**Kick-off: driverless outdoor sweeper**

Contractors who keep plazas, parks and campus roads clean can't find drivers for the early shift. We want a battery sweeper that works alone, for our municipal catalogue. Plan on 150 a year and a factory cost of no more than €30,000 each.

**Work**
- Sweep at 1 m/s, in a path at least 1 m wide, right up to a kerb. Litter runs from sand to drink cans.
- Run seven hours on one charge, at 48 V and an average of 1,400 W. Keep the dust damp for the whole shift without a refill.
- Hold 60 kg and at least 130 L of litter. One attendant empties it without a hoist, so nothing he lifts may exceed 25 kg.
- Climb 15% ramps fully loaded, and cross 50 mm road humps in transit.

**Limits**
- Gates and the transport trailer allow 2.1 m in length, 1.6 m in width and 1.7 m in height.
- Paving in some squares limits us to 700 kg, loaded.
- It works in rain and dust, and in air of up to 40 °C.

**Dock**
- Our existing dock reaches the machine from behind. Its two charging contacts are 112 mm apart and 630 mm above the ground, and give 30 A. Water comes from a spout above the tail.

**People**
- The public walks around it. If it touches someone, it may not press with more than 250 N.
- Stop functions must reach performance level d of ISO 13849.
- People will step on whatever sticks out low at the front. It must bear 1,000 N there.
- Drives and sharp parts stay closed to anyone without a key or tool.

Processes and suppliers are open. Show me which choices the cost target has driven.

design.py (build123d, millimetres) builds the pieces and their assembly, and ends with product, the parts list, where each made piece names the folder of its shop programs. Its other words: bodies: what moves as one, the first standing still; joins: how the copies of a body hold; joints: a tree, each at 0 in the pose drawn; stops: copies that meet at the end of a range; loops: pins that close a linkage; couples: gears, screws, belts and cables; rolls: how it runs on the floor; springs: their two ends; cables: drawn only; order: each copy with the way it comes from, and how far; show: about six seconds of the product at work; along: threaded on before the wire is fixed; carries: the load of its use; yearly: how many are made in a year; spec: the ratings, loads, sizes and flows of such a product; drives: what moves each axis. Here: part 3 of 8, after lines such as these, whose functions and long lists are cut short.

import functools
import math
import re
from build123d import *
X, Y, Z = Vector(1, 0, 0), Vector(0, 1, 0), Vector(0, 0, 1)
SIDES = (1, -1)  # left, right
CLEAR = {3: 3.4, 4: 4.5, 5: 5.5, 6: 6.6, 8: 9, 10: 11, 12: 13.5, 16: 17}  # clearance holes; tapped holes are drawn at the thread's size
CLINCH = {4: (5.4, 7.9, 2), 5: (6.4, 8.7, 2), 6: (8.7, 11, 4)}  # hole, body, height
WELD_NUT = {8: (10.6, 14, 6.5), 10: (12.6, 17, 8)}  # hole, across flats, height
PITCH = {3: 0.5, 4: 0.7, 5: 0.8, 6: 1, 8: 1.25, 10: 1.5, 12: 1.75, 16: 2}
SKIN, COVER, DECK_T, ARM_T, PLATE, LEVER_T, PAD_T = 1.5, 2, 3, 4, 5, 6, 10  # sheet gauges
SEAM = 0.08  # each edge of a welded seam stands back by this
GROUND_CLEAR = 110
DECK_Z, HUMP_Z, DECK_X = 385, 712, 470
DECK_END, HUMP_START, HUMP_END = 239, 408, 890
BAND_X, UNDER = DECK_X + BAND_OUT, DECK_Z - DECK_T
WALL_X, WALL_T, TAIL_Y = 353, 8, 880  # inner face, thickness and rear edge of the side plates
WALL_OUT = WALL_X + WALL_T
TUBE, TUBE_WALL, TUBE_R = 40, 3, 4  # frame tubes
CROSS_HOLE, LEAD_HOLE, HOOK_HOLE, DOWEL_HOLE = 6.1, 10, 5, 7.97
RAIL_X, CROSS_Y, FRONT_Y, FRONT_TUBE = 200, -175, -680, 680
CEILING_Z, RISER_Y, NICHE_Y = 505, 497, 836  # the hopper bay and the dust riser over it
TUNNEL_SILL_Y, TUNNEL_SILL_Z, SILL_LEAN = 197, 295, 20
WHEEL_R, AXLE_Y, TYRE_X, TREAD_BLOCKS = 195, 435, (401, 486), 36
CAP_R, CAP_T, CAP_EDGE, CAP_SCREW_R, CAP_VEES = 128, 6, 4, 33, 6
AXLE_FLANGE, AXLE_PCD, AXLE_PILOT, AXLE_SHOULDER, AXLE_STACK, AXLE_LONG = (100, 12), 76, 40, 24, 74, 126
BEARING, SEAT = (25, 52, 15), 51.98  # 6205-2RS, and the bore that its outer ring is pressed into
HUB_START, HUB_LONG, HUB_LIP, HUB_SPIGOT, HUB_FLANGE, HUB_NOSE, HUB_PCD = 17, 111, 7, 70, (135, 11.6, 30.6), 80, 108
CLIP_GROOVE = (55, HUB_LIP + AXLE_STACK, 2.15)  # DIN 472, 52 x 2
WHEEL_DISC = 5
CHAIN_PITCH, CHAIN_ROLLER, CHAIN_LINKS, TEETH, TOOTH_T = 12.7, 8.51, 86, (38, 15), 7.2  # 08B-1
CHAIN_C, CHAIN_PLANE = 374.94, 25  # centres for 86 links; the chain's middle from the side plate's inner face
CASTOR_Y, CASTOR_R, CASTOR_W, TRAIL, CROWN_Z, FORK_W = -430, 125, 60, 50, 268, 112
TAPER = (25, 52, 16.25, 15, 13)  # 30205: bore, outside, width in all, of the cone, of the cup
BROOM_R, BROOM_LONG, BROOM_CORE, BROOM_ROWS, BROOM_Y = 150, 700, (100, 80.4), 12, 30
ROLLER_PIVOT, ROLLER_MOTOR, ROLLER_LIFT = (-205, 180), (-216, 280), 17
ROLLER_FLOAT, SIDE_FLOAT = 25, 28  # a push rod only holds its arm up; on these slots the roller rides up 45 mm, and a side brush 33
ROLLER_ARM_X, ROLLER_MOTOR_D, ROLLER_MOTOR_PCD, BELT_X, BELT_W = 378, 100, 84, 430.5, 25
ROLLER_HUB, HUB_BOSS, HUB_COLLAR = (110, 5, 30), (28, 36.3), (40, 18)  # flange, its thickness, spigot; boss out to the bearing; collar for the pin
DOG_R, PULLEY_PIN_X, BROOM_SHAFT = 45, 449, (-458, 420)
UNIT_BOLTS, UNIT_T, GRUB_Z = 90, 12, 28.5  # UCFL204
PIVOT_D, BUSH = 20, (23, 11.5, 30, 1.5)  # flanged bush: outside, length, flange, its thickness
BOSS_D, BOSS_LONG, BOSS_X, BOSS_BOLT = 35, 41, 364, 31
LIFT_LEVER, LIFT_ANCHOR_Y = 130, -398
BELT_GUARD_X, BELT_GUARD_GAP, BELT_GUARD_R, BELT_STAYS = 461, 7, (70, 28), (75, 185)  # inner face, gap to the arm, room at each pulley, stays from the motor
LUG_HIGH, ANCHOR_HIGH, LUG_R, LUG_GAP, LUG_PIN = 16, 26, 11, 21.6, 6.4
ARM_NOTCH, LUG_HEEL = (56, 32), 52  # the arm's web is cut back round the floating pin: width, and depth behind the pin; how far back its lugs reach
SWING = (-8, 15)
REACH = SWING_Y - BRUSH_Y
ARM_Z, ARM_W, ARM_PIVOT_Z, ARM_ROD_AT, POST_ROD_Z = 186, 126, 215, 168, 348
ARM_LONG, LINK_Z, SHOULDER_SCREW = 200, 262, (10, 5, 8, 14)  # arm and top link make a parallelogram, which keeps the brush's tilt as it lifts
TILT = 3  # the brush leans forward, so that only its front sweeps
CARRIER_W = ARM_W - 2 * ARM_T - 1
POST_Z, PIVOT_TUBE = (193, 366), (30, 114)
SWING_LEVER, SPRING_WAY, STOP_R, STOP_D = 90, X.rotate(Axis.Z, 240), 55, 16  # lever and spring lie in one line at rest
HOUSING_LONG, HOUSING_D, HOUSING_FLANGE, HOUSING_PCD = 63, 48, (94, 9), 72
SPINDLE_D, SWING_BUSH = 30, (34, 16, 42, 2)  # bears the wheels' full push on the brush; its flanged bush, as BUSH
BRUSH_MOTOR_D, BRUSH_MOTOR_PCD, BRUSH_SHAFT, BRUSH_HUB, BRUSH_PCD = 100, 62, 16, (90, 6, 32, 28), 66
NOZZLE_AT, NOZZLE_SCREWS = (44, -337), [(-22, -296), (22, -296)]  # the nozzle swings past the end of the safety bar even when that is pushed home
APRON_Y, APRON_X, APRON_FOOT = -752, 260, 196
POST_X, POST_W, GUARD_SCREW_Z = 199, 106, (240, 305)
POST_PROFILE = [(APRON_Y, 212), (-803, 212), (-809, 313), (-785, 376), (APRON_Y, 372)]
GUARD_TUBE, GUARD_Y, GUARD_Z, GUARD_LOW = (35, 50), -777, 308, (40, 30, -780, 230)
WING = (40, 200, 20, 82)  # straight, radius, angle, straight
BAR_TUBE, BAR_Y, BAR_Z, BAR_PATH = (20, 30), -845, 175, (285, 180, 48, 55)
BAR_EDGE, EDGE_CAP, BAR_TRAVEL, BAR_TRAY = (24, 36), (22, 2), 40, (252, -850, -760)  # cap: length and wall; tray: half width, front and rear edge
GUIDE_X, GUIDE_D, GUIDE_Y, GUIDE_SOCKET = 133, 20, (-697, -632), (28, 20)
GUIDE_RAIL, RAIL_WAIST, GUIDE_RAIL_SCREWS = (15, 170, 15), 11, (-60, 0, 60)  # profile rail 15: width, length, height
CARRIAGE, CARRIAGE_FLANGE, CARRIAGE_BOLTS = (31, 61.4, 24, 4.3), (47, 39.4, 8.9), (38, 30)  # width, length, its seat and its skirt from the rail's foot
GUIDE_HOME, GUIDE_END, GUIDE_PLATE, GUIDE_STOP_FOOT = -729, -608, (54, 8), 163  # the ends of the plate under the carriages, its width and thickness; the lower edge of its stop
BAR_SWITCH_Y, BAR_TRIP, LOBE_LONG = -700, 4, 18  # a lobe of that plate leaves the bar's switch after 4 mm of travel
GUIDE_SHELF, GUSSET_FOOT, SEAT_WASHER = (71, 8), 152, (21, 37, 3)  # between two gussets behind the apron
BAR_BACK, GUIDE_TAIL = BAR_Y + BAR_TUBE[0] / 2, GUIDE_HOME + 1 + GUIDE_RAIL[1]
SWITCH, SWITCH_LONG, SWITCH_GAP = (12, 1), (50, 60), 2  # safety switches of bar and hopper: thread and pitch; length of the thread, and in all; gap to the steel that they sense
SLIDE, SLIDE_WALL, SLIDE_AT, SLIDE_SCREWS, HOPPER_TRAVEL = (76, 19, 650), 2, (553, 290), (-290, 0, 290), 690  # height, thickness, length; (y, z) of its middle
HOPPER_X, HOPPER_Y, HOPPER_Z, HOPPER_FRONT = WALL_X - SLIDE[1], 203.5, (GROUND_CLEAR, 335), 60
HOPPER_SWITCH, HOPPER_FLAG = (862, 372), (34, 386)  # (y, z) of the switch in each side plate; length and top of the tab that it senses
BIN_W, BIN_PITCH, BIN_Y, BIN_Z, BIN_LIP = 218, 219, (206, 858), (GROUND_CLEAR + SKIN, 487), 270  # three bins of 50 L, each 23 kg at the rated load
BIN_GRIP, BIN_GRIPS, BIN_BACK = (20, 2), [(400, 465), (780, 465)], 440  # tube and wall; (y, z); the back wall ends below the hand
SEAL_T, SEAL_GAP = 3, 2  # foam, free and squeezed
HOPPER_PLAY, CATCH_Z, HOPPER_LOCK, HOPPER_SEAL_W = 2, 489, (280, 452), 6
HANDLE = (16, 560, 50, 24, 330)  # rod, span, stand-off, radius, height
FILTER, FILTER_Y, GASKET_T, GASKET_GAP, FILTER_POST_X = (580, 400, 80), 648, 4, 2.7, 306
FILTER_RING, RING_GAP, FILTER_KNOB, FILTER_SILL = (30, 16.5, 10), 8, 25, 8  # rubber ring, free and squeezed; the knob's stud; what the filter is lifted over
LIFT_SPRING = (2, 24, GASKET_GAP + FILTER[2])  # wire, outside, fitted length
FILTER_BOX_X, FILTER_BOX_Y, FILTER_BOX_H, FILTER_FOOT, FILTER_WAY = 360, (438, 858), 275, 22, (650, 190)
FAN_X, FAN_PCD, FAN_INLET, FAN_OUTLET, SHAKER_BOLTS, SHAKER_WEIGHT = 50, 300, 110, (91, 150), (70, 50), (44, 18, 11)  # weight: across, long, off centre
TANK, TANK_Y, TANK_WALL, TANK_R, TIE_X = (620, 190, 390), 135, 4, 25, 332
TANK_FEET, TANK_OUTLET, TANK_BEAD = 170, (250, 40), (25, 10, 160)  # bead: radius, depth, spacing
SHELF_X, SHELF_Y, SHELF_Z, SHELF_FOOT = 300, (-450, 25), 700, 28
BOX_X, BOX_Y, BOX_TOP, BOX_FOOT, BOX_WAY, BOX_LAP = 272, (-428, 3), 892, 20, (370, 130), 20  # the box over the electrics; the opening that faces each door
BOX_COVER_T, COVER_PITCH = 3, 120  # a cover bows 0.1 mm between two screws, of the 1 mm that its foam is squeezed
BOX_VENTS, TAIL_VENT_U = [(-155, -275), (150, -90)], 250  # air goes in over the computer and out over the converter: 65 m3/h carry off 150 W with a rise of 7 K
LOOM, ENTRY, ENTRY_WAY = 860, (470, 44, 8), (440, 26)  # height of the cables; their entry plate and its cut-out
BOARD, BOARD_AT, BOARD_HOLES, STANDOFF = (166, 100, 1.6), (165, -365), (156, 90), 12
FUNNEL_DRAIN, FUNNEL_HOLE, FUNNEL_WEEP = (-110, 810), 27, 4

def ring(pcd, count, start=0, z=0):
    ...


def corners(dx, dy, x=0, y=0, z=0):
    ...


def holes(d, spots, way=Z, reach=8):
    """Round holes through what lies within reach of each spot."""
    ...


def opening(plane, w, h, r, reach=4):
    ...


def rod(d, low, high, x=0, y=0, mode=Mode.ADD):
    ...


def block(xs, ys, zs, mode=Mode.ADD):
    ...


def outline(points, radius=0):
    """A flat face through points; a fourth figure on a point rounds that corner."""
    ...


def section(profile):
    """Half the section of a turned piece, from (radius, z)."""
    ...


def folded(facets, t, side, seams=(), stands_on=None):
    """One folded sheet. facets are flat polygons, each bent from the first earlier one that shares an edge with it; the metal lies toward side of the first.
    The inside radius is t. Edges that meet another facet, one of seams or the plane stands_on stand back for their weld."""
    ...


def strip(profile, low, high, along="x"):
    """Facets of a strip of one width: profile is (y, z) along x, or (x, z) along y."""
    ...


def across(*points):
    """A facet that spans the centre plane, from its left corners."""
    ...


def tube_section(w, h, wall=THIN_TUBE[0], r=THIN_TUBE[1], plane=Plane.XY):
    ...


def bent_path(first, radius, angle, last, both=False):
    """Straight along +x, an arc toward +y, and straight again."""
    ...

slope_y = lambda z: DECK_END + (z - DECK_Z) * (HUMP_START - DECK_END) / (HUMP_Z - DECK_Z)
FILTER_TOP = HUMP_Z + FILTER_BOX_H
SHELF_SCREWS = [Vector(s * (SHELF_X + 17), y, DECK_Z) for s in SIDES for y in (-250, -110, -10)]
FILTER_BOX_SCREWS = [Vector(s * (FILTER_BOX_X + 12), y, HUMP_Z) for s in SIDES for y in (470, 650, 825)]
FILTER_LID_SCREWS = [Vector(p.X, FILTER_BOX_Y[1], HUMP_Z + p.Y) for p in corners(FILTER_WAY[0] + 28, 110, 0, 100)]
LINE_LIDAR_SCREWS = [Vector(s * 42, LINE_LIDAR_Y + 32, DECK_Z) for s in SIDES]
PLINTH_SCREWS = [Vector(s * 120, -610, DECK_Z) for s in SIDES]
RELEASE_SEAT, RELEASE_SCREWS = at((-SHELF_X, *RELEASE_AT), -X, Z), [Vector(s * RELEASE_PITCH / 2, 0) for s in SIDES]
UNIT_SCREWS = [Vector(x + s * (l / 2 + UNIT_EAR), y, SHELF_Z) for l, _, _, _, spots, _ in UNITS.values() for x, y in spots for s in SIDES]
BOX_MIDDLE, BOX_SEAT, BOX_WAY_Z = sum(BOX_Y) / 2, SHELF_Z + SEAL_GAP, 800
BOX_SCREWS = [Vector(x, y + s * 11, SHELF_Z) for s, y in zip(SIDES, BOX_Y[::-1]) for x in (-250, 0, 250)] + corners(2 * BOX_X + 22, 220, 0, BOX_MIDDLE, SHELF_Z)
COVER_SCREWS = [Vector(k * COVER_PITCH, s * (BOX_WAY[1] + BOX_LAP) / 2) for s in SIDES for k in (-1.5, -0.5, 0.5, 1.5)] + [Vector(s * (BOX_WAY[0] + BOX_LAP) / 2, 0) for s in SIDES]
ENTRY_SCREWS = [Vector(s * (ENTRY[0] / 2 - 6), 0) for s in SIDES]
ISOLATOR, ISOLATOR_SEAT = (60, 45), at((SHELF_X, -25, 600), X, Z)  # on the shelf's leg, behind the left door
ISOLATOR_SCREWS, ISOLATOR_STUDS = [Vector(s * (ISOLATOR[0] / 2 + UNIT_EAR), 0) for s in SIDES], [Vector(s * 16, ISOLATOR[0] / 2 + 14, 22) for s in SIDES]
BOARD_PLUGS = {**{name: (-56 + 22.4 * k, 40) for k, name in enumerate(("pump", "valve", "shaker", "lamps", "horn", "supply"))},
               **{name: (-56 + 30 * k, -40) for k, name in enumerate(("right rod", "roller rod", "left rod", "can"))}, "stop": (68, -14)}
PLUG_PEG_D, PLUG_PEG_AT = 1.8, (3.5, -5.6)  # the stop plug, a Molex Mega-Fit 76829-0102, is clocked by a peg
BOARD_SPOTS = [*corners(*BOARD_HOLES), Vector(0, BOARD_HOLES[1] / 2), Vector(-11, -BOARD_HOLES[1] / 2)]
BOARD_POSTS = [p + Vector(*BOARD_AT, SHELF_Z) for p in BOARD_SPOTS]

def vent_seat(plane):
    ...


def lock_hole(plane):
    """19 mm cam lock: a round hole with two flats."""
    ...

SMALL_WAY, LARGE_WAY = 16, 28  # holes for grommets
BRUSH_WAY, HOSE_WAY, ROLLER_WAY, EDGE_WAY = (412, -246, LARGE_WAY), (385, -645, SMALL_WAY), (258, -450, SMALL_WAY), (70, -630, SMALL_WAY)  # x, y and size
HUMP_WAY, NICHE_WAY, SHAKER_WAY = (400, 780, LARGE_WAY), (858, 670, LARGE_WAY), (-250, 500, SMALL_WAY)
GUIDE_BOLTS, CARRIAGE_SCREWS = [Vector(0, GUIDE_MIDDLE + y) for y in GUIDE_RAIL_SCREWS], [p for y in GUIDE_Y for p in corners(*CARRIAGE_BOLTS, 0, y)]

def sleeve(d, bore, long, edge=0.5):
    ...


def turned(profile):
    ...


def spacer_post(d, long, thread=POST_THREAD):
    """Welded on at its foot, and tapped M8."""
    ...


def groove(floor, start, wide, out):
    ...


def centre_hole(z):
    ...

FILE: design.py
def make_fork_crown():
    with BuildPart() as crown:
        with BuildSketch():
            RectangleRounded(FORK_W + 2 * LEVER_T + 12, 124, 8)
            Circle(AXLE_PILOT / 2, mode=Mode.SUBTRACT)
        extrude(amount=PAD_T)
        holes(CLEAR[8], ring(AXLE_PCD, 4, 45), reach=PAD_T)
    return crown.part


def make_fork_leg():
    with BuildPart() as leg:
        extrude(outline([(0, -54, CROWN_Z), (0, 54, CROWN_Z), (0, TRAIL + 32, CASTOR_R - 20, 14), (0, TRAIL - 22, CASTOR_R - 20, 14)]), amount=LEVER_T / 2, both=True)
        holes(16.3, [(0, TRAIL, CASTOR_R)], X)
    return leg.part


# ---------------------------------------------------------------- roller arms
BROOM_AT, MOTOR_AT = (Vector(p[0] - ROLLER_PIVOT[0], p[1] - ROLLER_PIVOT[1]) for p in ((BROOM_Y, BROOM_R), ROLLER_MOTOR))  # from the pivot
UNIT_WAY = BROOM_AT.normalized()
BELT_WAY = (BROOM_AT - MOTOR_AT).normalized()
STAYS_AT = [MOTOR_AT + BELT_WAY * along for along in BELT_STAYS]


def belt_outline():
    """Corners of a hexagon whose sides keep their room from the pulleys; each side is given by the way that it faces."""
    sides = [(X.rotate(Axis.Z, a), centre, room) for centre, room, angles in zip((BROOM_AT, MOTOR_AT), BELT_GUARD_R, ((-123, -90, -30, 20, 67), (152,))) for a in angles]
    lines = [(n, n.dot(centre) + room) for n, centre, room in sides]
    return [(n.cross(Z) * -e + m.cross(Z) * d) / n.cross(m).Z for (n, d), (m, e) in zip(lines, lines[1:] + lines[:1])]


def roller_arm(with_motor):
    beside = lambda centre, r, way: [centre + way.rotate(Axis.Z, s * 90) * r for s in SIDES]
    with BuildPart() as arm:
        with BuildSketch():
            SlotCenterPoint(tuple(BROOM_AT / 2 + UNIT_WAY * 16)[:2], (0, 0), 62)
            if with_motor:
                add(outline([*beside(Vector(), 31, MOTOR_AT.normalized()), *beside(MOTOR_AT, 50, MOTOR_AT.normalized())[::-1]][::-1]))
                add(outline(belt_outline(), 8))  # the back of the belt guard
                with Locations(MOTOR_AT):
                    Circle(ROLLER_MOTOR_D / 2 + 7)
                with Locations(MOTOR_AT):  # slots that take up the belt
                    SlotCenterToCenter(4, 40.4, rotation=-BELT_WAY.get_signed_angle(X, Z), mode=Mode.SUBTRACT)
                with Locations(*[MOTOR_AT + p for p in ring(ROLLER_MOTOR_PCD, 4, 45)]):
                    SlotCenterToCenter(4, CLEAR[6], rotation=-BELT_WAY.get_signed_angle(X, Z), mode=Mode.SUBTRACT)
        extrude(amount=LEVER_T)
        holes(BOSS_D + 0.3, [(0, 0)])
        holes(36, [BROOM_AT])
        holes(WELD_NUT[10][0], [BROOM_AT + UNIT_WAY * (s * UNIT_BOLTS / 2) for s in SIDES])
    return arm.part


def make_drive_arm():
    return roller_arm(True)


def make_idler_arm():
    return roller_arm(False)


def make_belt_guard():
    floor, high = belt_outline(), BELT_GUARD_X + SKIN - ROLLER_ARM_X - LEVER_T - BELT_GUARD_GAP
    with BuildPart() as guard:
        add(folded([floor, *([a, b, b + Z * high, a + Z * high] for a, b in zip(floor, floor[1:] + floor[:1]))], SKIN, Z))
        holes(CLEAR[8], STAYS_AT)
    return guard.part


BOSS_PROFILE = sleeve(BOSS_D, PIVOT_D + 0.1, BOSS_LONG)


def make_arm_boss():
    with BuildPart() as boss:
        revolve(section(BOSS_PROFILE), axis=Axis.Z)
        holes(CROSS_HOLE, [(0, 0, BOSS_BOLT)], X, 20)
    return boss.part


def make_lever_boss():
    with BuildPart() as boss:
        revolve(section(BOSS_PROFILE), axis=Axis.Z)
        holes(CROSS_HOLE, [(0, 0, BOSS_LONG / 2)], X, 20)
    return boss.part


def make_lift_lever():
    """The push rod pulls on the front end of the slot."""
    with BuildPart() as lever:
        with BuildSketch():
            Polygon((-23, 0), (23, 0), (ROLLER_FLOAT + LUG_R, LIFT_LEVER), (-LUG_R, LIFT_LEVER), align=None)
            Circle(25)
            with Locations((ROLLER_FLOAT / 2, LIFT_LEVER)):
                SlotCenterToCenter(ROLLER_FLOAT, 2 * LUG_R)
                SlotCenterToCenter(ROLLER_FLOAT, LUG_PIN, mode=Mode.SUBTRACT)
        extrude(amount=ARM_T / 2, both=True)
        holes(BOSS_D + 0.3, [(0, 0)])
    return lever.part


SHAFT_PINS = (-BOSS_X - BOSS_BOLT, RAIL_X, BOSS_X + BOSS_BOLT)


def make_pivot_shaft():
    with BuildPart() as shaft:
        rod(PIVOT_D, -BOSS_X - BOSS_LONG, BOSS_X + BOSS_LONG)
        holes(CROSS_HOLE, [(0, 0, z) for z in SHAFT_PINS], X, 20)
    return shaft.part

HUB_BORE, HUB_BACK, HUB_PIN_Z = PIVOT_D + 0.02, -ROLLER_HUB[2] - HUB_COLLAR[1], -ROLLER_HUB[2] - HUB_COLLAR[1] / 2
BROOM_PINS = (-BROOM_LONG / 2 - HUB_PIN_Z, -PULLEY_PIN_X)
ROLLER_HUB_PROFILE = [(HUB_BORE / 2 + 1, HUB_BACK), (HUB_COLLAR[0] / 2 - 1, HUB_BACK), (HUB_COLLAR[0] / 2, HUB_BACK + 1), (HUB_COLLAR[0] / 2, -ROLLER_HUB[2]), (BROOM_CORE[1] / 2 - 2.2, -ROLLER_HUB[2]),
                      (BROOM_CORE[1] / 2 - 0.2, 4 - ROLLER_HUB[2]), (BROOM_CORE[1] / 2 - 0.2, 0), (ROLLER_HUB[0] / 2, 0), (ROLLER_HUB[0] / 2, ROLLER_HUB[1]), (HUB_BOSS[0] / 2, ROLLER_HUB[1]),
                      (HUB_BOSS[0] / 2, HUB_BOSS[1] - 0.5), (HUB_BOSS[0] / 2 - 0.5, HUB_BOSS[1]), (HUB_BORE / 2 + 0.5, HUB_BOSS[1]), (HUB_BORE / 2, HUB_BOSS[1] - 0.5), (HUB_BORE / 2, HUB_BACK + 1)]


def make_roller_hub():
    """Its spigot centres the broom's core, and two dowels drive the notches in the core's end. The driving hub is pinned to the shaft; the other slides off."""
    with BuildPart() as hub:
        revolve(section(ROLLER_HUB_PROFILE), axis=Axis.Z)
        holes(DOWEL_HOLE, ring(2 * DOG_R, 2, 0, ROLLER_HUB[1] / 2), reach=ROLLER_HUB[1] / 2)
        holes(6, [(0, 0, HUB_PIN_Z)], X, HUB_COLLAR[0])
    return hub.part


def make_broom_shaft():
    """Runs right through the broom, and so keeps both self-aligning bearings and the pulley in line."""
    with BuildPart() as shaft:
        rod(PIVOT_D, *BROOM_SHAFT)
        holes(6, [(0, 0, z) for z in BROOM_PINS], X, PIVOT_D)
    return shaft.part


# ---------------------------------------------------------------- side brush arms, about the swing axis on the floor
HOUSING_BORE = SWING_BUSH[0] / 2
HOUSING_PROFILE = [(HOUSING_BORE + 1, 0), (HOUSING_D / 2 - 0.5, 0), (HOUSING_D / 2, 0.5), (HOUSING_D / 2, DECK_T), (HOUSING_FLANGE[0] / 2, DECK_T), (HOUSING_FLANGE[0] / 2, DECK_T + HOUSING_FLANGE[1]),
                   (HOUSING_D / 2, DECK_T + HOUSING_FLANGE[1]), (HOUSING_D / 2, HOUSING_LONG - 0.5), (HOUSING_D / 2 - 0.5, HOUSING_LONG), (HOUSING_BORE + 1, HOUSING_LONG), (HOUSING_BORE, HOUSING_LONG - 1), (HOUSING_BORE, 1)]


def make_swing_housing():
    with BuildPart() as housing:
        revolve(section(HOUSING_PROFILE), axis=Axis.Z)
        holes(CLEAR[8], ring(HOUSING_PCD, 4, 45, DECK_T), reach=10)
    return housing.part


def shouldered_pin(collar, collar_long, d, long, thread, thread_long):
    """Collar below z = 0, a running length, and a thread whose nut seats on the shoulder."""
    end = long + thread_long
    return [(0, -collar_long), (collar / 2 - 0.5, -collar_long), (collar / 2, 0.5 - collar_long), (collar / 2, 0), (d / 2, 0), (d / 2, long - 0.5), (d / 2 - 0.5, long), (thread / 2, long), (thread / 2, end - 1.2), (thread / 2 - 1.2, end), (0, end)]


def pin(profile):
    with BuildPart() as piece:
        revolve(section(profile), axis=Axis.Z)
        groove(*pin_relief(profile), 2 * profile[7][0] + 1)
        centre_hole(profile[-1][1])
    return piece.part


def pin_relief(profile):
    thread = round(2 * profile[7][0])
    return thread - 1.5 * PITCH[thread], profile[7][1], max(2.65, 1.5 * PITCH[thread])


SPINDLE_LONG, SPINDLE_COLLAR = HOUSING_LONG + 2 * SWING_BUSH[3] + 0.2, UNDER - SWING_BUSH[3] - 0.2 - POST_Z[1] - PLATE
SPINDLE_PROFILE = shouldered_pin(38, SPINDLE_COLLAR, SPINDLE_D - 0.06, SPINDLE_LONG, 16, 29)
PIN_COLLAR, PIN_KEY = 8, (10, 7, 10)  # the arm pin's head, and its socket: across flats, deep, drilled
ARM_PIN_PROFILE = shouldered_pin(28, PIN_COLLAR, PIVOT_D - 0.06, ARM_W, 12, 20)


def make_swing_spindle():
    return pin(SPINDLE_PROFILE)


def make_arm_pin():  # a hexagon key holds it while its nut is turned
    flats, deep, drilled = PIN_KEY
    with BuildPart() as piece:
        add(pin(ARM_PIN_PROFILE))
        hexagon(flats, -PIN_COLLAR, deep - PIN_COLLAR, Mode.SUBTRACT)
        rod(flats - 0.1, -PIN_COLLAR, drilled - PIN_COLLAR, mode=Mode.SUBTRACT)
    return piece.part


def make_swing_lever():
    """Drawn for the left side and turned over for the right; the stop post runs in its slot."""
    tip = [(*(SPRING_WAY * (SWING_LEVER + 7) + SPRING_WAY.cross(Z) * (7 * s)), 4) for s in SIDES]
    with BuildPart() as lever:
        extrude(outline([(26, -26, 0, 6), (26, 26, 0, 6), (-72, 26, 0, 12), (-72, -28, 0, 20), *tip, (-12, -26, 0, 10)]), amount=PLATE / 2, both=True)
        with BuildSketch():
            with BuildLine():
                arc = CenterArc((0, 0), STOP_R, 180 + SWING[0] + 1, SWING[1] - SWING[0] - 2)
            SlotArc(arc, STOP_D + 2)
        extrude(amount=PLATE, both=True, mode=Mode.SUBTRACT)
        holes(HOOK_HOLE, [SPRING_WAY * SWING_LEVER])
    return lever.part


def make_swing_post():
    with BuildPart() as post:
        extrude(tube_section(TUBE, TUBE, TUBE_WALL, TUBE_R), amount=POST_Z[1] - POST_Z[0])
        holes(PIVOT_TUBE[0], [(0, 0, ARM_PIVOT_Z - POST_Z[0])], X, TUBE)
    return post.part


PIVOT_TUBE_PROFILE = sleeve(PIVOT_TUBE[0], BUSH[0], PIVOT_TUBE[1])


def make_pivot_tube():
    return turned(PIVOT_TUBE_PROFILE)


def channel(wide, front, heel, edge):
    """A U whose web runs from front to heel; edge is the rest of a flange's outline, as (y, z, radius)."""
    flange = lambda x: [(x, front, ARM_Z), (x, heel, ARM_Z), *((x, *p) for p in edge)]
    return folded([[(wide / 2, front, ARM_Z), (wide / 2, heel, ARM_Z), (-wide / 2, heel, ARM_Z), (-wide / 2, front, ARM_Z)], flange(wide / 2), flange(-wide / 2)], ARM_T, Z)


def make_brush_arm():
    front, heel, nose, low, top = -ARM_ROD_AT - 13, -34, -ARM_LONG - 15, ARM_Z + 11, ARM_PIVOT_Z + 20
    with BuildPart() as arm:
        add(channel(ARM_W, front, heel, [(heel, low), (20, low, 16), (20, top, 19), (nose, top, 14), (nose, low, 12), (front, low)]))
        holes(PIVOT_D + 0.2, [(0, 0, ARM_PIVOT_Z)], X, ARM_W)
        holes(SHOULDER_SCREW[0] + 0.2, [(0, -ARM_LONG, ARM_PIVOT_Z)], X, ARM_W)
        opening(Plane(origin=(0, -ARM_ROD_AT, ARM_Z)), ARM_NOTCH[0], 2 * ARM_NOTCH[1], 4, ARM_T)
        opening(Plane(origin=(0, -94, ARM_Z)), 86, 40, 8, ARM_T)  # room for the disc when it is lifted
        holes(13, [(0, -ARM_ROD_AT, ARM_Z + ARM_T + LUG_HIGH)], X, ARM_W)  # the way in for the push rod's bolt
    return arm.part


def make_motor_carrier():
    front, heel, back, top = -REACH - 68, 6 - ARM_LONG, 16 - ARM_LONG, LINK_Z + 14
    with BuildPart() as carrier:
        add(channel(CARRIER_W, front, heel, [(heel, ARM_Z + 11), (back, ARM_Z + 21), (back, top, 10), (-ARM_LONG - 16, top, 10), (-REACH - 20, ARM_Z + 40, 20), (front, ARM_Z + 40, 6)]))
        holes(8.2, [Vector(0, -ARM_LONG, ARM_PIVOT_Z) + (Z * up).rotate(Axis.X, -TILT) for up in (0, LINK_Z - ARM_PIVOT_Z)], X, ARM_W)
        holes(36.4, [(0, -REACH, ARM_Z)])
        holes(CLEAR[6], [p + Vector(0, -REACH, ARM_Z) for p in ring(BRUSH_MOTOR_PCD, 4, 45)])
        holes(CLINCH[5][0], [(*p, ARM_Z) for p in NOZZLE_SCREWS])
    return carrier.part


def make_top_link():
    with BuildPart() as link:
        with BuildSketch():
            SlotCenterToCenter(ARM_LONG, 26)
            with GridLocations(ARM_LONG, 0, 2, 1):
                Circle(SHOULDER_SCREW[0] / 2 + 0.1, mode=Mode.SUBTRACT)
        extrude(amount=ARM_T)
    return link.part


def make_link_boss():
    return spacer_post(20, (CARRIER_W - TUBE) / 2)


BRUSH_HUB_PROFILE = [(BRUSH_SHAFT / 2 + 0.5, 0), (BRUSH_HUB[0] / 2 - 0.5, 0), (BRUSH_HUB[0] / 2, 0.5), (BRUSH_HUB[0] / 2, BRUSH_HUB[1]), (BRUSH_HUB[2] / 2, BRUSH_HUB[1]), (BRUSH_HUB[2] / 2, BRUSH_HUB[3] - 0.5),
                     (BRUSH_HUB[2] / 2 - 0.5, BRUSH_HUB[3]), (BRUSH_SHAFT / 2 + 0.5, BRUSH_HUB[3]), (BRUSH_SHAFT / 2, BRUSH_HUB[3] - 0.5), (BRUSH_SHAFT / 2, 0.5)]
BRUSH_PIN_Z = 18


def make_brush_hub():
    with BuildPart() as hub:
        revolve(section(BRUSH_HUB_PROFILE), axis=Axis.Z)
        holes(6, ring(BRUSH_PCD, 3, 30))
        holes(5, [(0, 0, BRUSH_PIN_Z)], X, 20)
    return hub.part


def make_nozzle_bracket():
    """Drawn for the left side and turned over for the right."""
    (x, y), heel = NOZZLE_AT, NOZZLE_SCREWS[0][1] + 9
    with BuildPart() as bracket:
        extrude(outline([(-32, heel, 0), (32, heel, 0), (32, heel - 28, 0), (x + 11, y + 6, 0), (x + 11, y - 6, 0), (x + 2, y - 14, 0), (x - 12, y - 14, 0), (-32, heel - 24, 0)], 5), amount=DECK_T / 2, both=True)
        holes(CLEAR[5], NOZZLE_SCREWS)
        holes(CLEAR[5], [NOZZLE_AT])
    return bracket.part


# ---------------------------------------------------------------- guard and safety bar
def make_post_face():
    half, back = POST_W / 2 - DECK_T - SEAM, APRON_Y - 2 * DECK_T - SEAM
    profile = [(back, POST_PROFILE[0][1]), *POST_PROFILE[1:4], (back, POST_PROFILE[4][1] + 0.7)]
    with BuildPart() as face:
        add(folded(strip(profile, -half, half), DECK_T, Z))
    return face.part


def make_post_back():
    cheek = lambda x: [(x, y, z, 3 * (0 < k < 4)) for k, (y, z) in enumerate(POST_PROFILE)]
    half = POST_W / 2
    with BuildPart() as back:
        add(folded([[cheek(half)[0], cheek(half)[4], cheek(-half)[4], cheek(-half)[0]], cheek(half), cheek(-half)], DECK_T, -Y))
        holes(WELD_NUT[8][0], [(0, APRON_Y, z) for z in GUARD_SCREW_Z], Y)
        holes(7, [(0, GUARD_Y, GUARD_Z)], X, POST_W)  # vents the tubes
    return back.part


GUARD_SPAN = 2 * POST_X - POST_W


def make_guard_bar():
    with BuildPart() as bar:
        extrude(tube_section(*GUARD_TUBE), amount=GUARD_SPAN / 2, both=True)
    return bar.part


def make_guard_rail():
    with BuildPart() as bar:
        extrude(tube_section(*GUARD_LOW[:2]), amount=GUARD_SPAN / 2, both=True)
    return bar.part


def make_guard_wing():
    with BuildPart() as wing:
        sweep(tube_section(*GUARD_TUBE, plane=Plane.YZ), path=bent_path(*WING)[0])
    return wing.part


def make_wing_cap():
    with BuildPart() as cap:
        with BuildSketch():
            RectangleRounded(*GUARD_TUBE, 3)
        extrude(amount=COVER)
    return cap.part


def bar_start():
    path, end = bent_path(*BAR_PATH, both=True)
    way = X.rotate(Axis.Z, BAR_PATH[2])
    return path, Plane(origin=end, x_dir=Z.cross(way), z_dir=way)


def make_safety_bar():
    path, end = bar_start()
    with BuildPart() as bar:
        sweep(tube_section(*BAR_TUBE, plane=end), path=path)
        holes(LEAD_HOLE, [(0, 0, 0)], Y, BAR_TUBE[0])  # the contact edge's lead
    return bar.part


def make_bar_tray():
    """Its rear edge meets the gussets at the end of the bar's travel."""
    half, front, rear = BAR_TRAY
    with BuildPart() as tray:
        with BuildSketch():
            with Locations((0, (front + rear) / 2)):
                RectangleRounded(2 * half, rear - front, 4)
            with Locations(*[(s * GUIDE_X, rear) for s in SIDES]):  # room for the springs' washers
                RectangleRounded(30, 44, 4, mode=Mode.SUBTRACT)
        extrude(amount=DECK_T)
    return tray.part


SOCKET_PROFILE = sleeve(GUIDE_SOCKET[0], GUIDE_D + 0.02, GUIDE_SOCKET[1])


def make_guide_socket():
    with BuildPart() as socket:
        revolve(section(SOCKET_PROFILE), axis=Axis.Z)
        holes(5, [(0, 0, GUIDE_SOCKET[1] / 2)], X, GUIDE_SOCKET[0])
    return socket.part


def make_guide_rod():
    with BuildPart() as shaft:
        rod(GUIDE_D, 0, GUIDE_Y[1] - BAR_BACK)
        holes(5, [(0, 0, GUIDE_SOCKET[1] / 2)], X, GUIDE_D)
    return shaft.part


def make_guide_plate():
    """Welded along the rod and screwed to both carriages. The switch sees its lobe only while the bar is fully out."""
    wide, t = GUIDE_PLATE
    with BuildPart() as plate:
        with BuildSketch():
            with Locations((0, (GUIDE_HOME + GUIDE_END) / 2)):
                RectangleRounded(wide, GUIDE_END - GUIDE_HOME, 3)
            with Locations((0, BAR_SWITCH_Y - BAR_TRIP + LOBE_LONG / 2)):
                RectangleRounded(GUIDE_SHELF[0] - 2 * SWITCH_GAP, LOBE_LONG, 1.5)
        extrude(amount=t)
        holes(CLEAR[5], CARRIAGE_SCREWS, reach=t)
    return plate.part


# ---------------------------------------------------------------- hopper, filter box, tank and shelf
SILL_BACK = TUNNEL_SILL_Y + SILL_LEAN + 9


def make_hopper_tub():
    """The drawer that carries the bins."""
    front, back, (low, top) = HOPPER_Y, TAIL_Y + SEAL_GAP, HOPPER_Z
    flag = lambda x: [(x, back, HOPPER_FLAG[1]), (x, back - HOPPER_FLAG[0], HOPPER_FLAG[1], 4), (x, back - HOPPER_FLAG[0], top, 4)]
    side = lambda x: [(x, front, low), (x, back, low), *flag(x), (x, SILL_BACK, top, 6), (x, SILL_BACK, BIN_LIP), (x, front, BIN_LIP - SILL_LEAN)]
    lip_ = [(HOPPER_X, front, low), (HOPPER_X, front, low + HOPPER_FRONT), (-HOPPER_X, front, low + HOPPER_FRONT), (-HOPPER_X, front, low)]
    with BuildPart() as tub:
        add(folded([[(HOPPER_X, front, low), (HOPPER_X, back, low), (-HOPPER_X, back, low), (-HOPPER_X, front, low)], side(HOPPER_X), side(-HOPPER_X), lip_], SKIN, Z))
        holes(CLINCH[5][0], [(s * HOPPER_X, SLIDE_AT[0] + along, SLIDE_AT[1]) for s in SIDES for along in SLIDE_SCREWS], X)
        holes(8, [(s * BIN_PITCH, back - 11, low) for s in SIDES])  # drains
    return tub.part


def make_bin_stop():
    with BuildPart() as stop:
        with BuildSketch(Plane.XZ):
            Rectangle(2.5 * BIN_PITCH, 30, align=(Align.CENTER, Align.MIN))
        extrude(amount=DECK_T / 2, both=True)
    return stop.part


BIN_INSIDE = BIN_W - 2 * SKIN


def make_bin_floor():
    (front, back), low = BIN_Y, BIN_Z[0]
    with BuildPart() as floor:
        add(folded(strip([(front, BIN_LIP), (front, low), (back, low), (back, BIN_BACK)], -BIN_INSIDE / 2, BIN_INSIDE / 2), SKIN, Y))
    return floor.part


def make_bin_side():
    (front, back), (low, top) = BIN_Y, BIN_Z
    edge = [(front, low), (back, low), (back, BIN_BACK), (back - 30, top), (slope_y(top) + 10, top), (DECK_END + 5, UNDER - 6), (SILL_BACK, UNDER - 6), (SILL_BACK, BIN_LIP + 15), (front, BIN_LIP)]
    with BuildPart() as side:
        extrude(outline([(0, *p) for p in edge], 2 * SKIN), amount=SKIN / 2, both=True)
    return side.part


def make_bin_grip():
    return annulus(BIN_GRIP[0], BIN_GRIP[0] - 2 * BIN_GRIP[1], -BIN_INSIDE / 2, BIN_INSIDE / 2)


HOPPER_DOOR = (2 * WALL_OUT, CEILING_Z + 12 - GROUND_CLEAR)
HOPPER_DOOR_Z = GROUND_CLEAR + HOPPER_DOOR[1] / 2


def make_hopper_door():
    with BuildPart() as door:
        with BuildSketch():
            RectangleRounded(*HOPPER_DOOR, 8)
        extrude(amount=COVER)
        for s in SIDES:
            lock_hole(Plane(origin=(s * HOPPER_LOCK[0], HOPPER_LOCK[1] - HOPPER_DOOR_Z, 0), x_dir=Y, z_dir=Z))
    return door.part


def make_hopper_seal():
    """Bears on the side plates' edges and on the tail panel's lip."""
    x, z, foot = WALL_X + 1, CATCH_Z + 4, GROUND_CLEAR + 8
    left = [(x, z), (x, foot), (x + HOPPER_SEAL_W, foot), (x + HOPPER_SEAL_W, z + HOPPER_SEAL_W)]
    with BuildPart() as seal:
        extrude(outline(across(*(Vector(x, 0, z) for x, z in left)), 2), amount=SEAL_T, dir=-Y)
    return seal.part


def make_hopper_handle():
    d, span, off, radius, _ = HANDLE
    with BuildPart() as handle:
        with BuildLine() as path:
            FilletPolyline((-span / 2, 0, 0), (-span / 2, 0, off), (span / 2, 0, off), (span / 2, 0, 0), radius=radius)
        with BuildSketch(Plane(origin=(-span / 2, 0, 0))):
            Circle(d / 2)
        sweep(path=path.line)
    return handle.part


def make_filter_gasket():
    with BuildPart() as gasket:
        with BuildSketch():
            RectangleRounded(*FILTER[:2], 4)
            RectangleRounded(FILTER[0] - 20, FILTER[1] - 20, 4, mode=Mode.SUBTRACT)
        extrude(amount=GASKET_T)
    return gasket.part


FRAME_Z = HUMP_Z + GASKET_GAP + FILTER[2]


def make_filter_post():
    """A knob seats on its top, which sets the squeeze of rubber ring and gasket. Frame and filter float between the two."""
    return spacer_post(16, FRAME_Z + DECK_T + RING_GAP - HUMP_Z, FILTER_KNOB + 2)


def make_filter_ring():
    return annulus(*FILTER_RING[:2], 0, FILTER_RING[2])


def make_lift_spring():
    """Raises the shaker frame off the filter when the knobs are backed off."""
    return annulus(LIFT_SPRING[1], LIFT_SPRING[1] - 2 * LIFT_SPRING[0], 0, LIFT_SPRING[2])


def make_shaker_frame():
    half = FILTER_POST_X + 20
    with BuildPart() as frame:
        add(folded(strip([(-100, 24), (-100, 0), (100, 0), (100, 24)], -half, half), DECK_T, Y))
        with BuildSketch():
            with Locations(*[(s * x, y) for s in SIDES for x in (115, 215) for y in (-42, 42)]):
                SlotOverall(80, 56)
        extrude(amount=DECK_T, mode=Mode.SUBTRACT)
        holes(18, [(s * FILTER_POST_X, 0) for s in SIDES])
        holes(5, corners(*SHAKER_BOLTS))
    return frame.part


def make_filter_hood():
    x, foot = FILTER_BOX_X, HUMP_Z + SKIN
    left = [(x, FILTER_TOP), (x, foot), (x + FILTER_FOOT, foot)]
    facets = strip([(-x, FILTER_TOP), *left], *FILTER_BOX_Y, "y") + strip([(-x, z) for x, z in left], *FILTER_BOX_Y, "y")
    with BuildPart() as hood:
        add(folded(facets, SKIN, -Z))
        holes(CLEAR[6], FILTER_BOX_SCREWS)
        holes(FAN_INLET, [(FAN_X, FILTER_Y, FILTER_TOP)])
        holes(CLINCH[6][0], [p + Vector(FAN_X, FILTER_Y, FILTER_TOP) for p in ring(FAN_PCD, 4, 0)])
        holes(SHAKER_WAY[2], [(*SHAKER_WAY[:2], FILTER_TOP)])
    return hood.part


def filter_end():
    x, top = FILTER_BOX_X - SKIN - SEAM, FILTER_TOP - SKIN - SEAM
    return outline([(-x, 0, HUMP_Z), (x, 0, HUMP_Z), (x, 0, top, 2), (-x, 0, top, 2)])


def make_filter_front():
    with BuildPart() as front:
        extrude(filter_end(), amount=SKIN, dir=Y)
    return front.part


def make_filter_back():
    with BuildPart() as back:
        extrude(filter_end(), amount=SKIN, dir=-Y)
        opening(Plane(origin=(0, 0, HUMP_Z + FILTER_SILL + FILTER_WAY[1] / 2), x_dir=X, z_dir=-Y), *FILTER_WAY, 6)  # the filter comes out here
        holes(CLINCH[5][0], [(p.X, 0, p.Z) for p in FILTER_LID_SCREWS], Y)
    return back.part


def make_filter_lid():
    with BuildPart() as lid:
        with BuildSketch(Plane.XZ):
            with Locations((0, HUMP_Z + 1)):
                RectangleRounded(FILTER_WAY[0] + 54, FILTER_WAY[1] + 20, 6, align=(Align.CENTER, Align.MIN))
        extrude(amount=SKIN, dir=Y)
        holes(CLEAR[5], [(p.X, 0, p.Z) for p in FILTER_LID_SCREWS], Y)
    return lid.part


def tank_body(wall=0):
    with BuildPart() as body:
        with BuildSketch(Plane.XZ):
            with Locations((0, TANK[2] / 2)):
                RectangleRounded(TANK[0] - 2 * wall, TANK[2] - 2 * wall, TANK_R + 10 - wall)
        extrude(amount=TANK[1] / 2 - wall, both=True)
        fillet(body.edges().group_by(Axis.Y)[0] + body.edges().group_by(Axis.Y)[-1], TANK_R - wall)
        radius, depth, spacing = TANK_BEAD  # beads stiffen the large faces
        with Locations((0, 0, TANK[2] / 2)):
            with GridLocations(spacing, TANK[1] + 2 * (radius - depth), 3, 2):
                Cylinder(radius + wall, 2 * TANK[2], mode=Mode.SUBTRACT)
    return body.part


TANK_PORTS = [(Vector(FUNNEL_DRAIN[0], 50, TANK[2]), Z, 25), (Vector(*TANK_OUTLET), -Z, 12), (Vector(-200, 50, TANK[2]), Z, 12),
              (Vector(80, 52, TANK[2]), Z, 25), (Vector(200, 50, TANK[2]), Z, 12)]  # inlet, outlet in the floor, overflow, level switch, return from the pump


def make_tank():
    with BuildPart() as tank:
        add(tank_body())
        add(tank_body(TANK_WALL), mode=Mode.SUBTRACT)
        for spot, way, d in TANK_PORTS:
            holes(d, [spot], way)
    return tank.part


def make_tank_tray():
    x, y, high = TANK[0] / 2 + SKIN + 1, TANK[1] / 2 + SKIN + 1, 38
    floor = [Vector(i * x, j * y, 0) for i, j in ((1, -1), (1, 1), (-1, 1), (-1, -1))]
    with BuildPart() as tray:
        add(folded([floor, *([a, b, b + Z * high, a + Z * high] for a, b in zip(floor, floor[1:] + floor[:1]))], SKIN, Z))
        opening(Plane(origin=(TANK_OUTLET[0] + 12, TANK_OUTLET[1])), 60, 30, 10)
    return tray.part


def make_tank_bar():
    with BuildPart() as bar:
        add(folded(strip([(-30, 22), (-30, 0), (30, 0), (30, 22)], -TIE_X - 16, TIE_X + 16), DECK_T, Y))
        holes(CLEAR[8], [(s * TIE_X, 0) for s in SIDES])
    return bar.part


def make_shelf():
    x, foot = SHELF_X, DECK_Z + DECK_T
    left = [(x, SHELF_Z), (x, foot), (x + SHELF_FOOT, foot)]
    with BuildPart() as shelf:
        add(folded(strip([(-x, SHELF_Z), *left], *SHELF_Y, "y") + strip([(-x, z) for x, z in left], *SHELF_Y, "y"), DECK_T, -Z))
        for s in SIDES:
            opening(Plane(origin=(s * x, sum(SHELF_Y) / 2, 545), x_dir=Y, z_dir=X), 280, 200, 30)
        holes(CLEAR[6], SHELF_SCREWS)
        holes(CLINCH[4][0], UNIT_SCREWS + BOX_SCREWS)
        holes(CLINCH[4][0], [(ISOLATOR_SEAT * Pos(p)).position for p in ISOLATOR_SCREWS], X)
        holes(CLINCH[5][0], [(RELEASE_SEAT * Pos(p)).position for p in RELEASE_SCREWS], X)
        holes(4.2, BOARD_POSTS)
    return shelf.part


def make_box_hood():
    (front, rear), foot = BOX_Y, BOX_SEAT + COVER
    facets = strip([(front, BOX_TOP), (rear, BOX_TOP), (rear, foot), (rear + BOX_FOOT, foot)], -BOX_X, BOX_X) + strip([(front, BOX_TOP), (front, foot), (front - BOX_FOOT, foot)], -BOX_X, BOX_X)
    with BuildPart() as hood:
        add(folded(facets, COVER, -Z))
        for y in BOX_Y:
            opening(Plane(origin=(0, y, LOOM), x_dir=X, z_dir=Y), *ENTRY_WAY, 4)
            holes(CLINCH[4][0], [p + Vector(0, y, LOOM) for p in ENTRY_SCREWS], Y)
        for x, y in BOX_VENTS:
            vent_seat(Plane(origin=(x, y, BOX_TOP)))
        holes(CLEAR[4], BOX_SCREWS[:6])
    return hood.part


def make_box_end():
    (front, rear), top, foot = (BOX_Y[0] + COVER + SEAM, BOX_Y[1] - COVER - SEAM), BOX_TOP - COVER - SEAM, BOX_SEAT + COVER
    wall = [(BOX_X, front, foot), (BOX_X, rear, foot), (BOX_X, rear, top, 2.5), (BOX_X, front, top, 2.5)]
    with BuildPart() as end:
        add(folded([wall, *strip([(BOX_X, foot), (BOX_X + BOX_FOOT, foot)], front, rear, "y")], COVER, -X))
        opening(Plane(origin=(BOX_X, BOX_MIDDLE, BOX_WAY_Z), x_dir=Y, z_dir=X), *BOX_WAY, 10)
        holes(CLINCH[5][0], [(BOX_X, BOX_MIDDLE + p.X, BOX_WAY_Z + p.Y) for p in COVER_SCREWS], X)
        holes(CLEAR[4], BOX_SCREWS[6:8])
    return end.part


def make_box_seal():
    long = BOX_Y[1] - BOX_Y[0]
    with BuildPart() as seal:
        with BuildSketch(Plane(origin=(0, BOX_MIDDLE))):
            RectangleRounded(2 * (BOX_X + BOX_FOOT), long + 2 * BOX_FOOT, 6)
            RectangleRounded(2 * BOX_X, long, 3, mode=Mode.SUBTRACT)
        extrude(amount=SEAL_T)
        holes(CLEAR[4], [(p.X, p.Y) for p in BOX_SCREWS])
    return seal.part


def box_cover(t):
    with BuildSketch() as shape:
        RectangleRounded(BOX_WAY[0] + 2 * BOX_LAP, BOX_WAY[1] + 2 * BOX_LAP, 8)
    extrude(shape.sketch, amount=t)
    holes(CLEAR[5], COVER_SCREWS)


def make_box_cover():
    with BuildPart() as cover:
        box_cover(BOX_COVER_T)
    return cover.part


def make_cover_seal():
    with BuildPart() as seal:
        box_cover(SEAL_T)
        opening(Plane.XY, *BOX_WAY, 10)
    return seal.part


def make_lidar_plinth():
    with BuildPart() as plinth:
        extrude(outline([(s * x, y, 0) for s, pts in ((1, ((118, -668), (175, -635), (175, -570))), (-1, ((175, -570), (175, -635), (118, -668)))) for x, y in pts], 4), amount=DECK_T, dir=Z)
        holes(CLEAR[5], [(p.X, p.Y) for p in PLINTH_SCREWS])
        holes(CLEAR[4], [(p.X, p.Y) for p in LINE_LIDAR_SCREWS])
        holes(LARGE_WAY, [EDGE_WAY[:2]])
    return plinth.part


def make_output_board():
    with BuildPart() as board:
        with BuildSketch():
            Rectangle(*BOARD[:2])
        extrude(amount=BOARD[2])
        holes(3.2, BOARD_SPOTS)
        holes(PLUG_PEG_D, [Vector(*BOARD_PLUGS["stop"]) + Vector(*PLUG_PEG_AT)])
    return board.part


# ---------------------------------------------------------------- bought parts, modelled to their outside sizes
HEADS = {"ISO4762": {3: (5.5, 3), 4: (7, 4), 5: (8.5, 5), 6: (10, 6), 8: (13, 8), 10: (16, 10), 12: (18, 12)}, "ISO7380": {3: (5.7, 1.65), 4: (7.6, 2.2), 5: (9.5, 2.75), 6: (10.5, 3.3), 8: (14, 4.4)}}
KEYS = {3: 2, 4: 2.5, 5: 3, 6: 4, 8: 5, 10: 8, 12: 10}
NUTS = {5: (8, 4.7, 6.2), 6: (10, 5.2, 7), 8: (13, 6.8, 9.2), 10: (16, 8.4, 11.4), 12: (18, 10.8, 14.4), 16: (24, 14.8, 19.6)}  # across flats, nut, with its nylon collar
WASHERS = {"DIN7349": {16: (17, 40, 6)}, "ISO7093": {12: (13, 37, 3)}, "ISO7089": {20: SEAT_WASHER}, "NYLON": {5: (5.3, 10, 1)}}
HEX_HEADS = {8: 5.3, 16: 10}


def hexagon(flats, low, high, mode=Mode.ADD):
    with BuildSketch(Plane.XY.offset(low)) as six:
        RegularPolygon(flats / 2, 6, major_radius=False)
    extrude(six.sketch, amount=high - low, mode=mode)

@functools.cache
def make_standard(name):
    """Screws, nuts, washers and studs by their names."""
    kind, d, long = re.match(r"(\w+) M?(\d+)(?:x(\d+))?", name).groups()
    d, long = int(d), int(long or 0)
    with BuildPart() as part:
        if kind in HEADS:
            across_head, high = HEADS[kind][d]
            crown = [(across_head / 2, high - 0.1 * d), (across_head / 2 - 0.1 * d, high)] if kind == "ISO4762" else [(across_head / 2, 0.15 * high), (0.43 * across_head, 0.55 * high), (0.24 * across_head, high)]
            revolve(section([(0, -long), (d / 2 - 0.4, -long), (d / 2, 0.4 - long), (d / 2, 0), (across_head / 2, 0), *crown, (0, high)]), axis=Axis.Z)
            hexagon(KEYS[d] * (0.85 if kind == "ISO7380" else 1), 0.45 * high, high, Mode.SUBTRACT)
        elif kind == "ISO4017":
            rod(d, -long, 0)
            hexagon(NUTS[d][0], 0, HEX_HEADS[d])
        elif kind == "ISO4032":
            hexagon(NUTS[d][0], 0, NUTS[d][1])
            rod(d, 0, NUTS[d][1], mode=Mode.SUBTRACT)
        elif kind == "ISO7040":
            hexagon(NUTS[d][0], 0, NUTS[d][1])
            rod(0.9 * NUTS[d][0], 0, NUTS[d][2])
            rod(d, 0, NUTS[d][2], mode=Mode.SUBTRACT)
        elif kind == "DIN929":
            pilot, flats, high = WELD_NUT[d]
            hexagon(flats, 0, high)
            rod(pilot - 0.2, -0.8, 0)
            rod(d, -0.8, high, mode=Mode.SUBTRACT)
        elif kind in WASHERS:
            bore, outside, t = WASHERS[kind][d]
            rod(outside, 0, t)
            rod(bore, 0, t, mode=Mode.SUBTRACT)
        elif kind == "CLINCH":
            rod(CLINCH[d][0], -0.9, 0)
            rod(CLINCH[d][1], 0, CLINCH[d][2])
            rod(d, -1, 5, mode=Mode.SUBTRACT)
        elif kind == "STANDOFF":
            rod(4.2, 0, long)
            rod(d, 0, long, mode=Mode.SUBTRACT)
        elif kind in ("ROD", "ISO4026"):
            revolve(section([(0, -long), (0.4 * d, -long), (d / 2, 0.1 * d - long), (d / 2, 0), (0, 0)]), axis=Axis.Z)
            if kind == "ISO4026":
                hexagon(d / 2, -0.4 * long, 0, Mode.SUBTRACT)
        else:  # studs, dowels and spring pins
            rod(d, 0, long)
            chamfer(part.edges().filter_by(GeomType.CIRCLE), 0.5)
            if kind == "ISO8752":
                rod(0.6 * d, 0, long, mode=Mode.SUBTRACT)
    return part.part


def annulus(outside, bore, low, high):
    with BuildPart() as part:
        rod(outside, low, high)
        rod(bore, low, high, mode=Mode.SUBTRACT)
    return part.part


def make_bearing_inner():
    return annulus(33.6, BEARING[0], 0, BEARING[2])


def make_bearing_outer():
    return turned([(16.85, 0.3), (22.5, 0.3), (22.5, 0), (BEARING[1] / 2, 0), (BEARING[1] / 2, BEARING[2]), (22.5, BEARING[2]), (22.5, BEARING[2] - 0.3), (16.85, BEARING[2] - 0.3)])


def make_taper_cup():
    return turned([(20.5, 0), (TAPER[1] / 2, 0), (TAPER[1] / 2, TAPER[4]), (23.7, TAPER[4])])


def make_taper_cone():
    return turned([(TAPER[0] / 2, 1.25), (20.76, 1.25), (23.65, TAPER[4]), (23, 14.5), (18, 14.5), (18, TAPER[2]), (TAPER[0] / 2, TAPER[2])])


def make_circlip():
    with BuildPart() as clip:
        rod(CLIP_GROOVE[0], 0, 2)
        rod(46.5, 0, 2, x=1, mode=Mode.SUBTRACT)
        block((-30, -20), (-5, 5), (0, 2), Mode.SUBTRACT)
    return clip.part


def make_shaft_seal():
    return turned([(16, 0), (TAPER[1] / 2, 0), (TAPER[1] / 2, 6), (24, 6), (24, 1.5), (18, 1.5), (18, 5), (16, 5)])


def make_dust_cap():
    return turned([(0, 0), (24, 0), (24, -7), (25.5, -7), (TAPER[1] / 2 + 0.15, -5), (TAPER[1] / 2 + 0.15, 0), (30, 0), (30, 2), (0, 3)])


def make_bush(bore, outside, long, flange, t):
    """The flange's underside is z = 0."""
    return turned([(bore / 2 + 0.02, t - long), (outside / 2, t - long), (outside / 2, 0), (flange / 2, 0), (flange / 2, t), (bore / 2 + 0.02, t)])


def rail_section(play=0):
    (wide, _, high), waist = GUIDE_RAIL, RAIL_WAIST
    half = [(wide, -play), (wide, 0.45 * high), (waist, 0.58 * high), (waist, 0.68 * high), (wide, 0.8 * high), (wide, high + play)]
    return outline(across(*(Vector(w / 2 + play, 0, z) for w, z in half)))


def make_guide_rail():
    """Its foot is z = 0, and is tapped; it runs along y."""
    with BuildPart() as rail:
        extrude(rail_section(), amount=GUIDE_RAIL[1] / 2, both=True)
        holes(5, [(0, y) for y in GUIDE_RAIL_SCREWS])
    return rail.part


def make_guide_carriage():
    (wide, long, high, skirt), (flange_w, flange_long, flange_t) = CARRIAGE, CARRIAGE_FLANGE
    with BuildPart() as carriage:
        block((-wide / 2, wide / 2), (-long / 2, long / 2), (skirt, high - 1))
        block((-flange_w / 2, flange_w / 2), (-flange_long / 2, flange_long / 2), (high - flange_t, high))
        extrude(rail_section(0.05), amount=long, both=True, mode=Mode.SUBTRACT)
        holes(5, corners(*CARRIAGE_BOLTS, z=high), reach=flange_t)
    return carriage.part


def make_safety_switch():
    """Its face is z = 0, and looks to -z."""
    r, (thread, long) = SWITCH[0] / 2, SWITCH_LONG
    return turned([(0, 0), (r - 0.5, 0), (r, 0.5), (r, thread), (r - 1.5, thread), (r - 1.5, long), (0, long)])


def make_switch_nut():
    with BuildPart() as nut:
        hexagon(17, 0, 4)
        rod(SWITCH[0], 0, 4, mode=Mode.SUBTRACT)
    return nut.part


def slide_rail(wide, web, flanges, screw=None):
    """A member of the hopper's slide: along x, with z = 0 at the side plate."""
    long = (-SLIDE[2] / 2, SLIDE[2] / 2)
    with BuildPart() as rail:
        block(long, (-wide / 2, wide / 2), (web, web + SLIDE_WALL))
        for s in SIDES:
            block(long, (s * wide / 2, s * (wide / 2 - SLIDE_WALL)), flanges)
        if screw:
            holes(CLEAR[screw], [(along, 0, web) for along in SLIDE_SCREWS])
    return rail.part


def make_outer_rail():
    return slide_rail(SLIDE[0], 0, (0, 14), 6)


def make_middle_rail():  # its balls and stops aren't drawn
    return slide_rail(SLIDE[0] - 2 * SLIDE_WALL - 0.1, 6, (SLIDE_WALL + 0.05, 16.5))


def make_inner_rail():
    return slide_rail(SLIDE[0] - 4 * SLIDE_WALL - 0.2, SLIDE[1] - SLIDE_WALL, (SLIDE_WALL + 6.05, SLIDE[1]), 5)


HUB_X = WALL_X + HUB_START
TYRE_Z, RIM_R = [x - HUB_X for x in TYRE_X], 104  # along the hub


def make_tyre():
    a, b = TYRE_Z
    half = [(RIM_R, 6), (CAP_R + 2, 6), (CAP_R + 10, 1), (166, 0), (184, 4), (WHEEL_R - 3, 12), (WHEEL_R, 26)]
    with BuildPart() as tyre:
        revolve(section([(r, a + z) for r, z in half] + [(r, b - z) for r, z in reversed(half)]), axis=Axis.Z)
        for z, turn in ((a, 180 / TREAD_BLOCKS), (b, 0)):  # block tread
            with Locations((0, 0, z)):
                with PolarLocations(WHEEL_R, TREAD_BLOCKS, turn + 90 / TREAD_BLOCKS):
                    Box(22, 9, 76, mode=Mode.SUBTRACT)
                    Box(50, 9, 14, mode=Mode.SUBTRACT)
    return tyre.part


def make_rim():
    (a, b), z = TYRE_Z, HUB_FLANGE[2]
    with BuildPart() as rim:
        revolve(section([(HUB_NOSE / 2 + 0.15, z), (72, z), (RIM_R - 4, z + 18), (RIM_R - 4, a + 6), (RIM_R, a + 6), (RIM_R, b - 6), (RIM_R - 4, b - 6), (RIM_R - 4, z + 24),
                         (70, z + WHEEL_DISC), (HUB_NOSE / 2 + 0.15, z + WHEEL_DISC)]), axis=Axis.Z)
        holes(CLEAR[12], ring(HUB_PCD, 4, 0, z))
    return rim.part


PITCH_R = [CHAIN_PITCH / 2 / math.sin(math.pi / n) for n in TEETH]
CHAIN_LEAN = math.degrees(math.asin((PITCH_R[0] - PITCH_R[1]) / CHAIN_C))
CHAIN_RUN = CHAIN_C * math.cos(math.radians(CHAIN_LEAN)) / CHAIN_PITCH  # in pitches
CHAIN_WRAP = TEETH[1] * (0.5 - CHAIN_LEAN / 180)
TOOTH_PHASE = (CHAIN_LEAN - 90 + (2 * CHAIN_RUN + CHAIN_WRAP) * 360 / TEETH[0], 90 - CHAIN_LEAN + CHAIN_RUN * 360 / TEETH[1])


def chain_pin(s):
    """The wheel's sprocket is at the origin, the gearbox's at x = CHAIN_C."""
    up, down, far = X.rotate(Axis.Z, 90 - CHAIN_LEAN), X.rotate(Axis.Z, CHAIN_LEAN - 90), X * CHAIN_C
    if s < CHAIN_RUN:
        return up * PITCH_R[0] + up.rotate(Axis.Z, -90) * (s * CHAIN_PITCH)
    if s < CHAIN_RUN + CHAIN_WRAP:
        return far + (X * PITCH_R[1]).rotate(Axis.Z, TOOTH_PHASE[1] - s * 360 / TEETH[1])
    if s < 2 * CHAIN_RUN + CHAIN_WRAP:
        return far + down * PITCH_R[1] + down.rotate(Axis.Z, -90) * ((s - CHAIN_RUN - CHAIN_WRAP) * CHAIN_PITCH)
    return (X * PITCH_R[0]).rotate(Axis.Z, TOOTH_PHASE[0] - s * 360 / TEETH[0])


def loop_face(r1, r2, span):
    lean = math.degrees(math.asin((r1 - r2) / span))
    up, down, far = X.rotate(Axis.Z, 90 - lean), X.rotate(Axis.Z, lean - 90), X * span
    return Face(Wire([Edge.make_line(up * r1, far + up * r2), Edge.make_three_point_arc(far + up * r2, far + X * r2, far + down * r2),
                      Edge.make_line(far + down * r2, down * r1), Edge.make_three_point_arc(down * r1, -X * r1, up * r1)]))
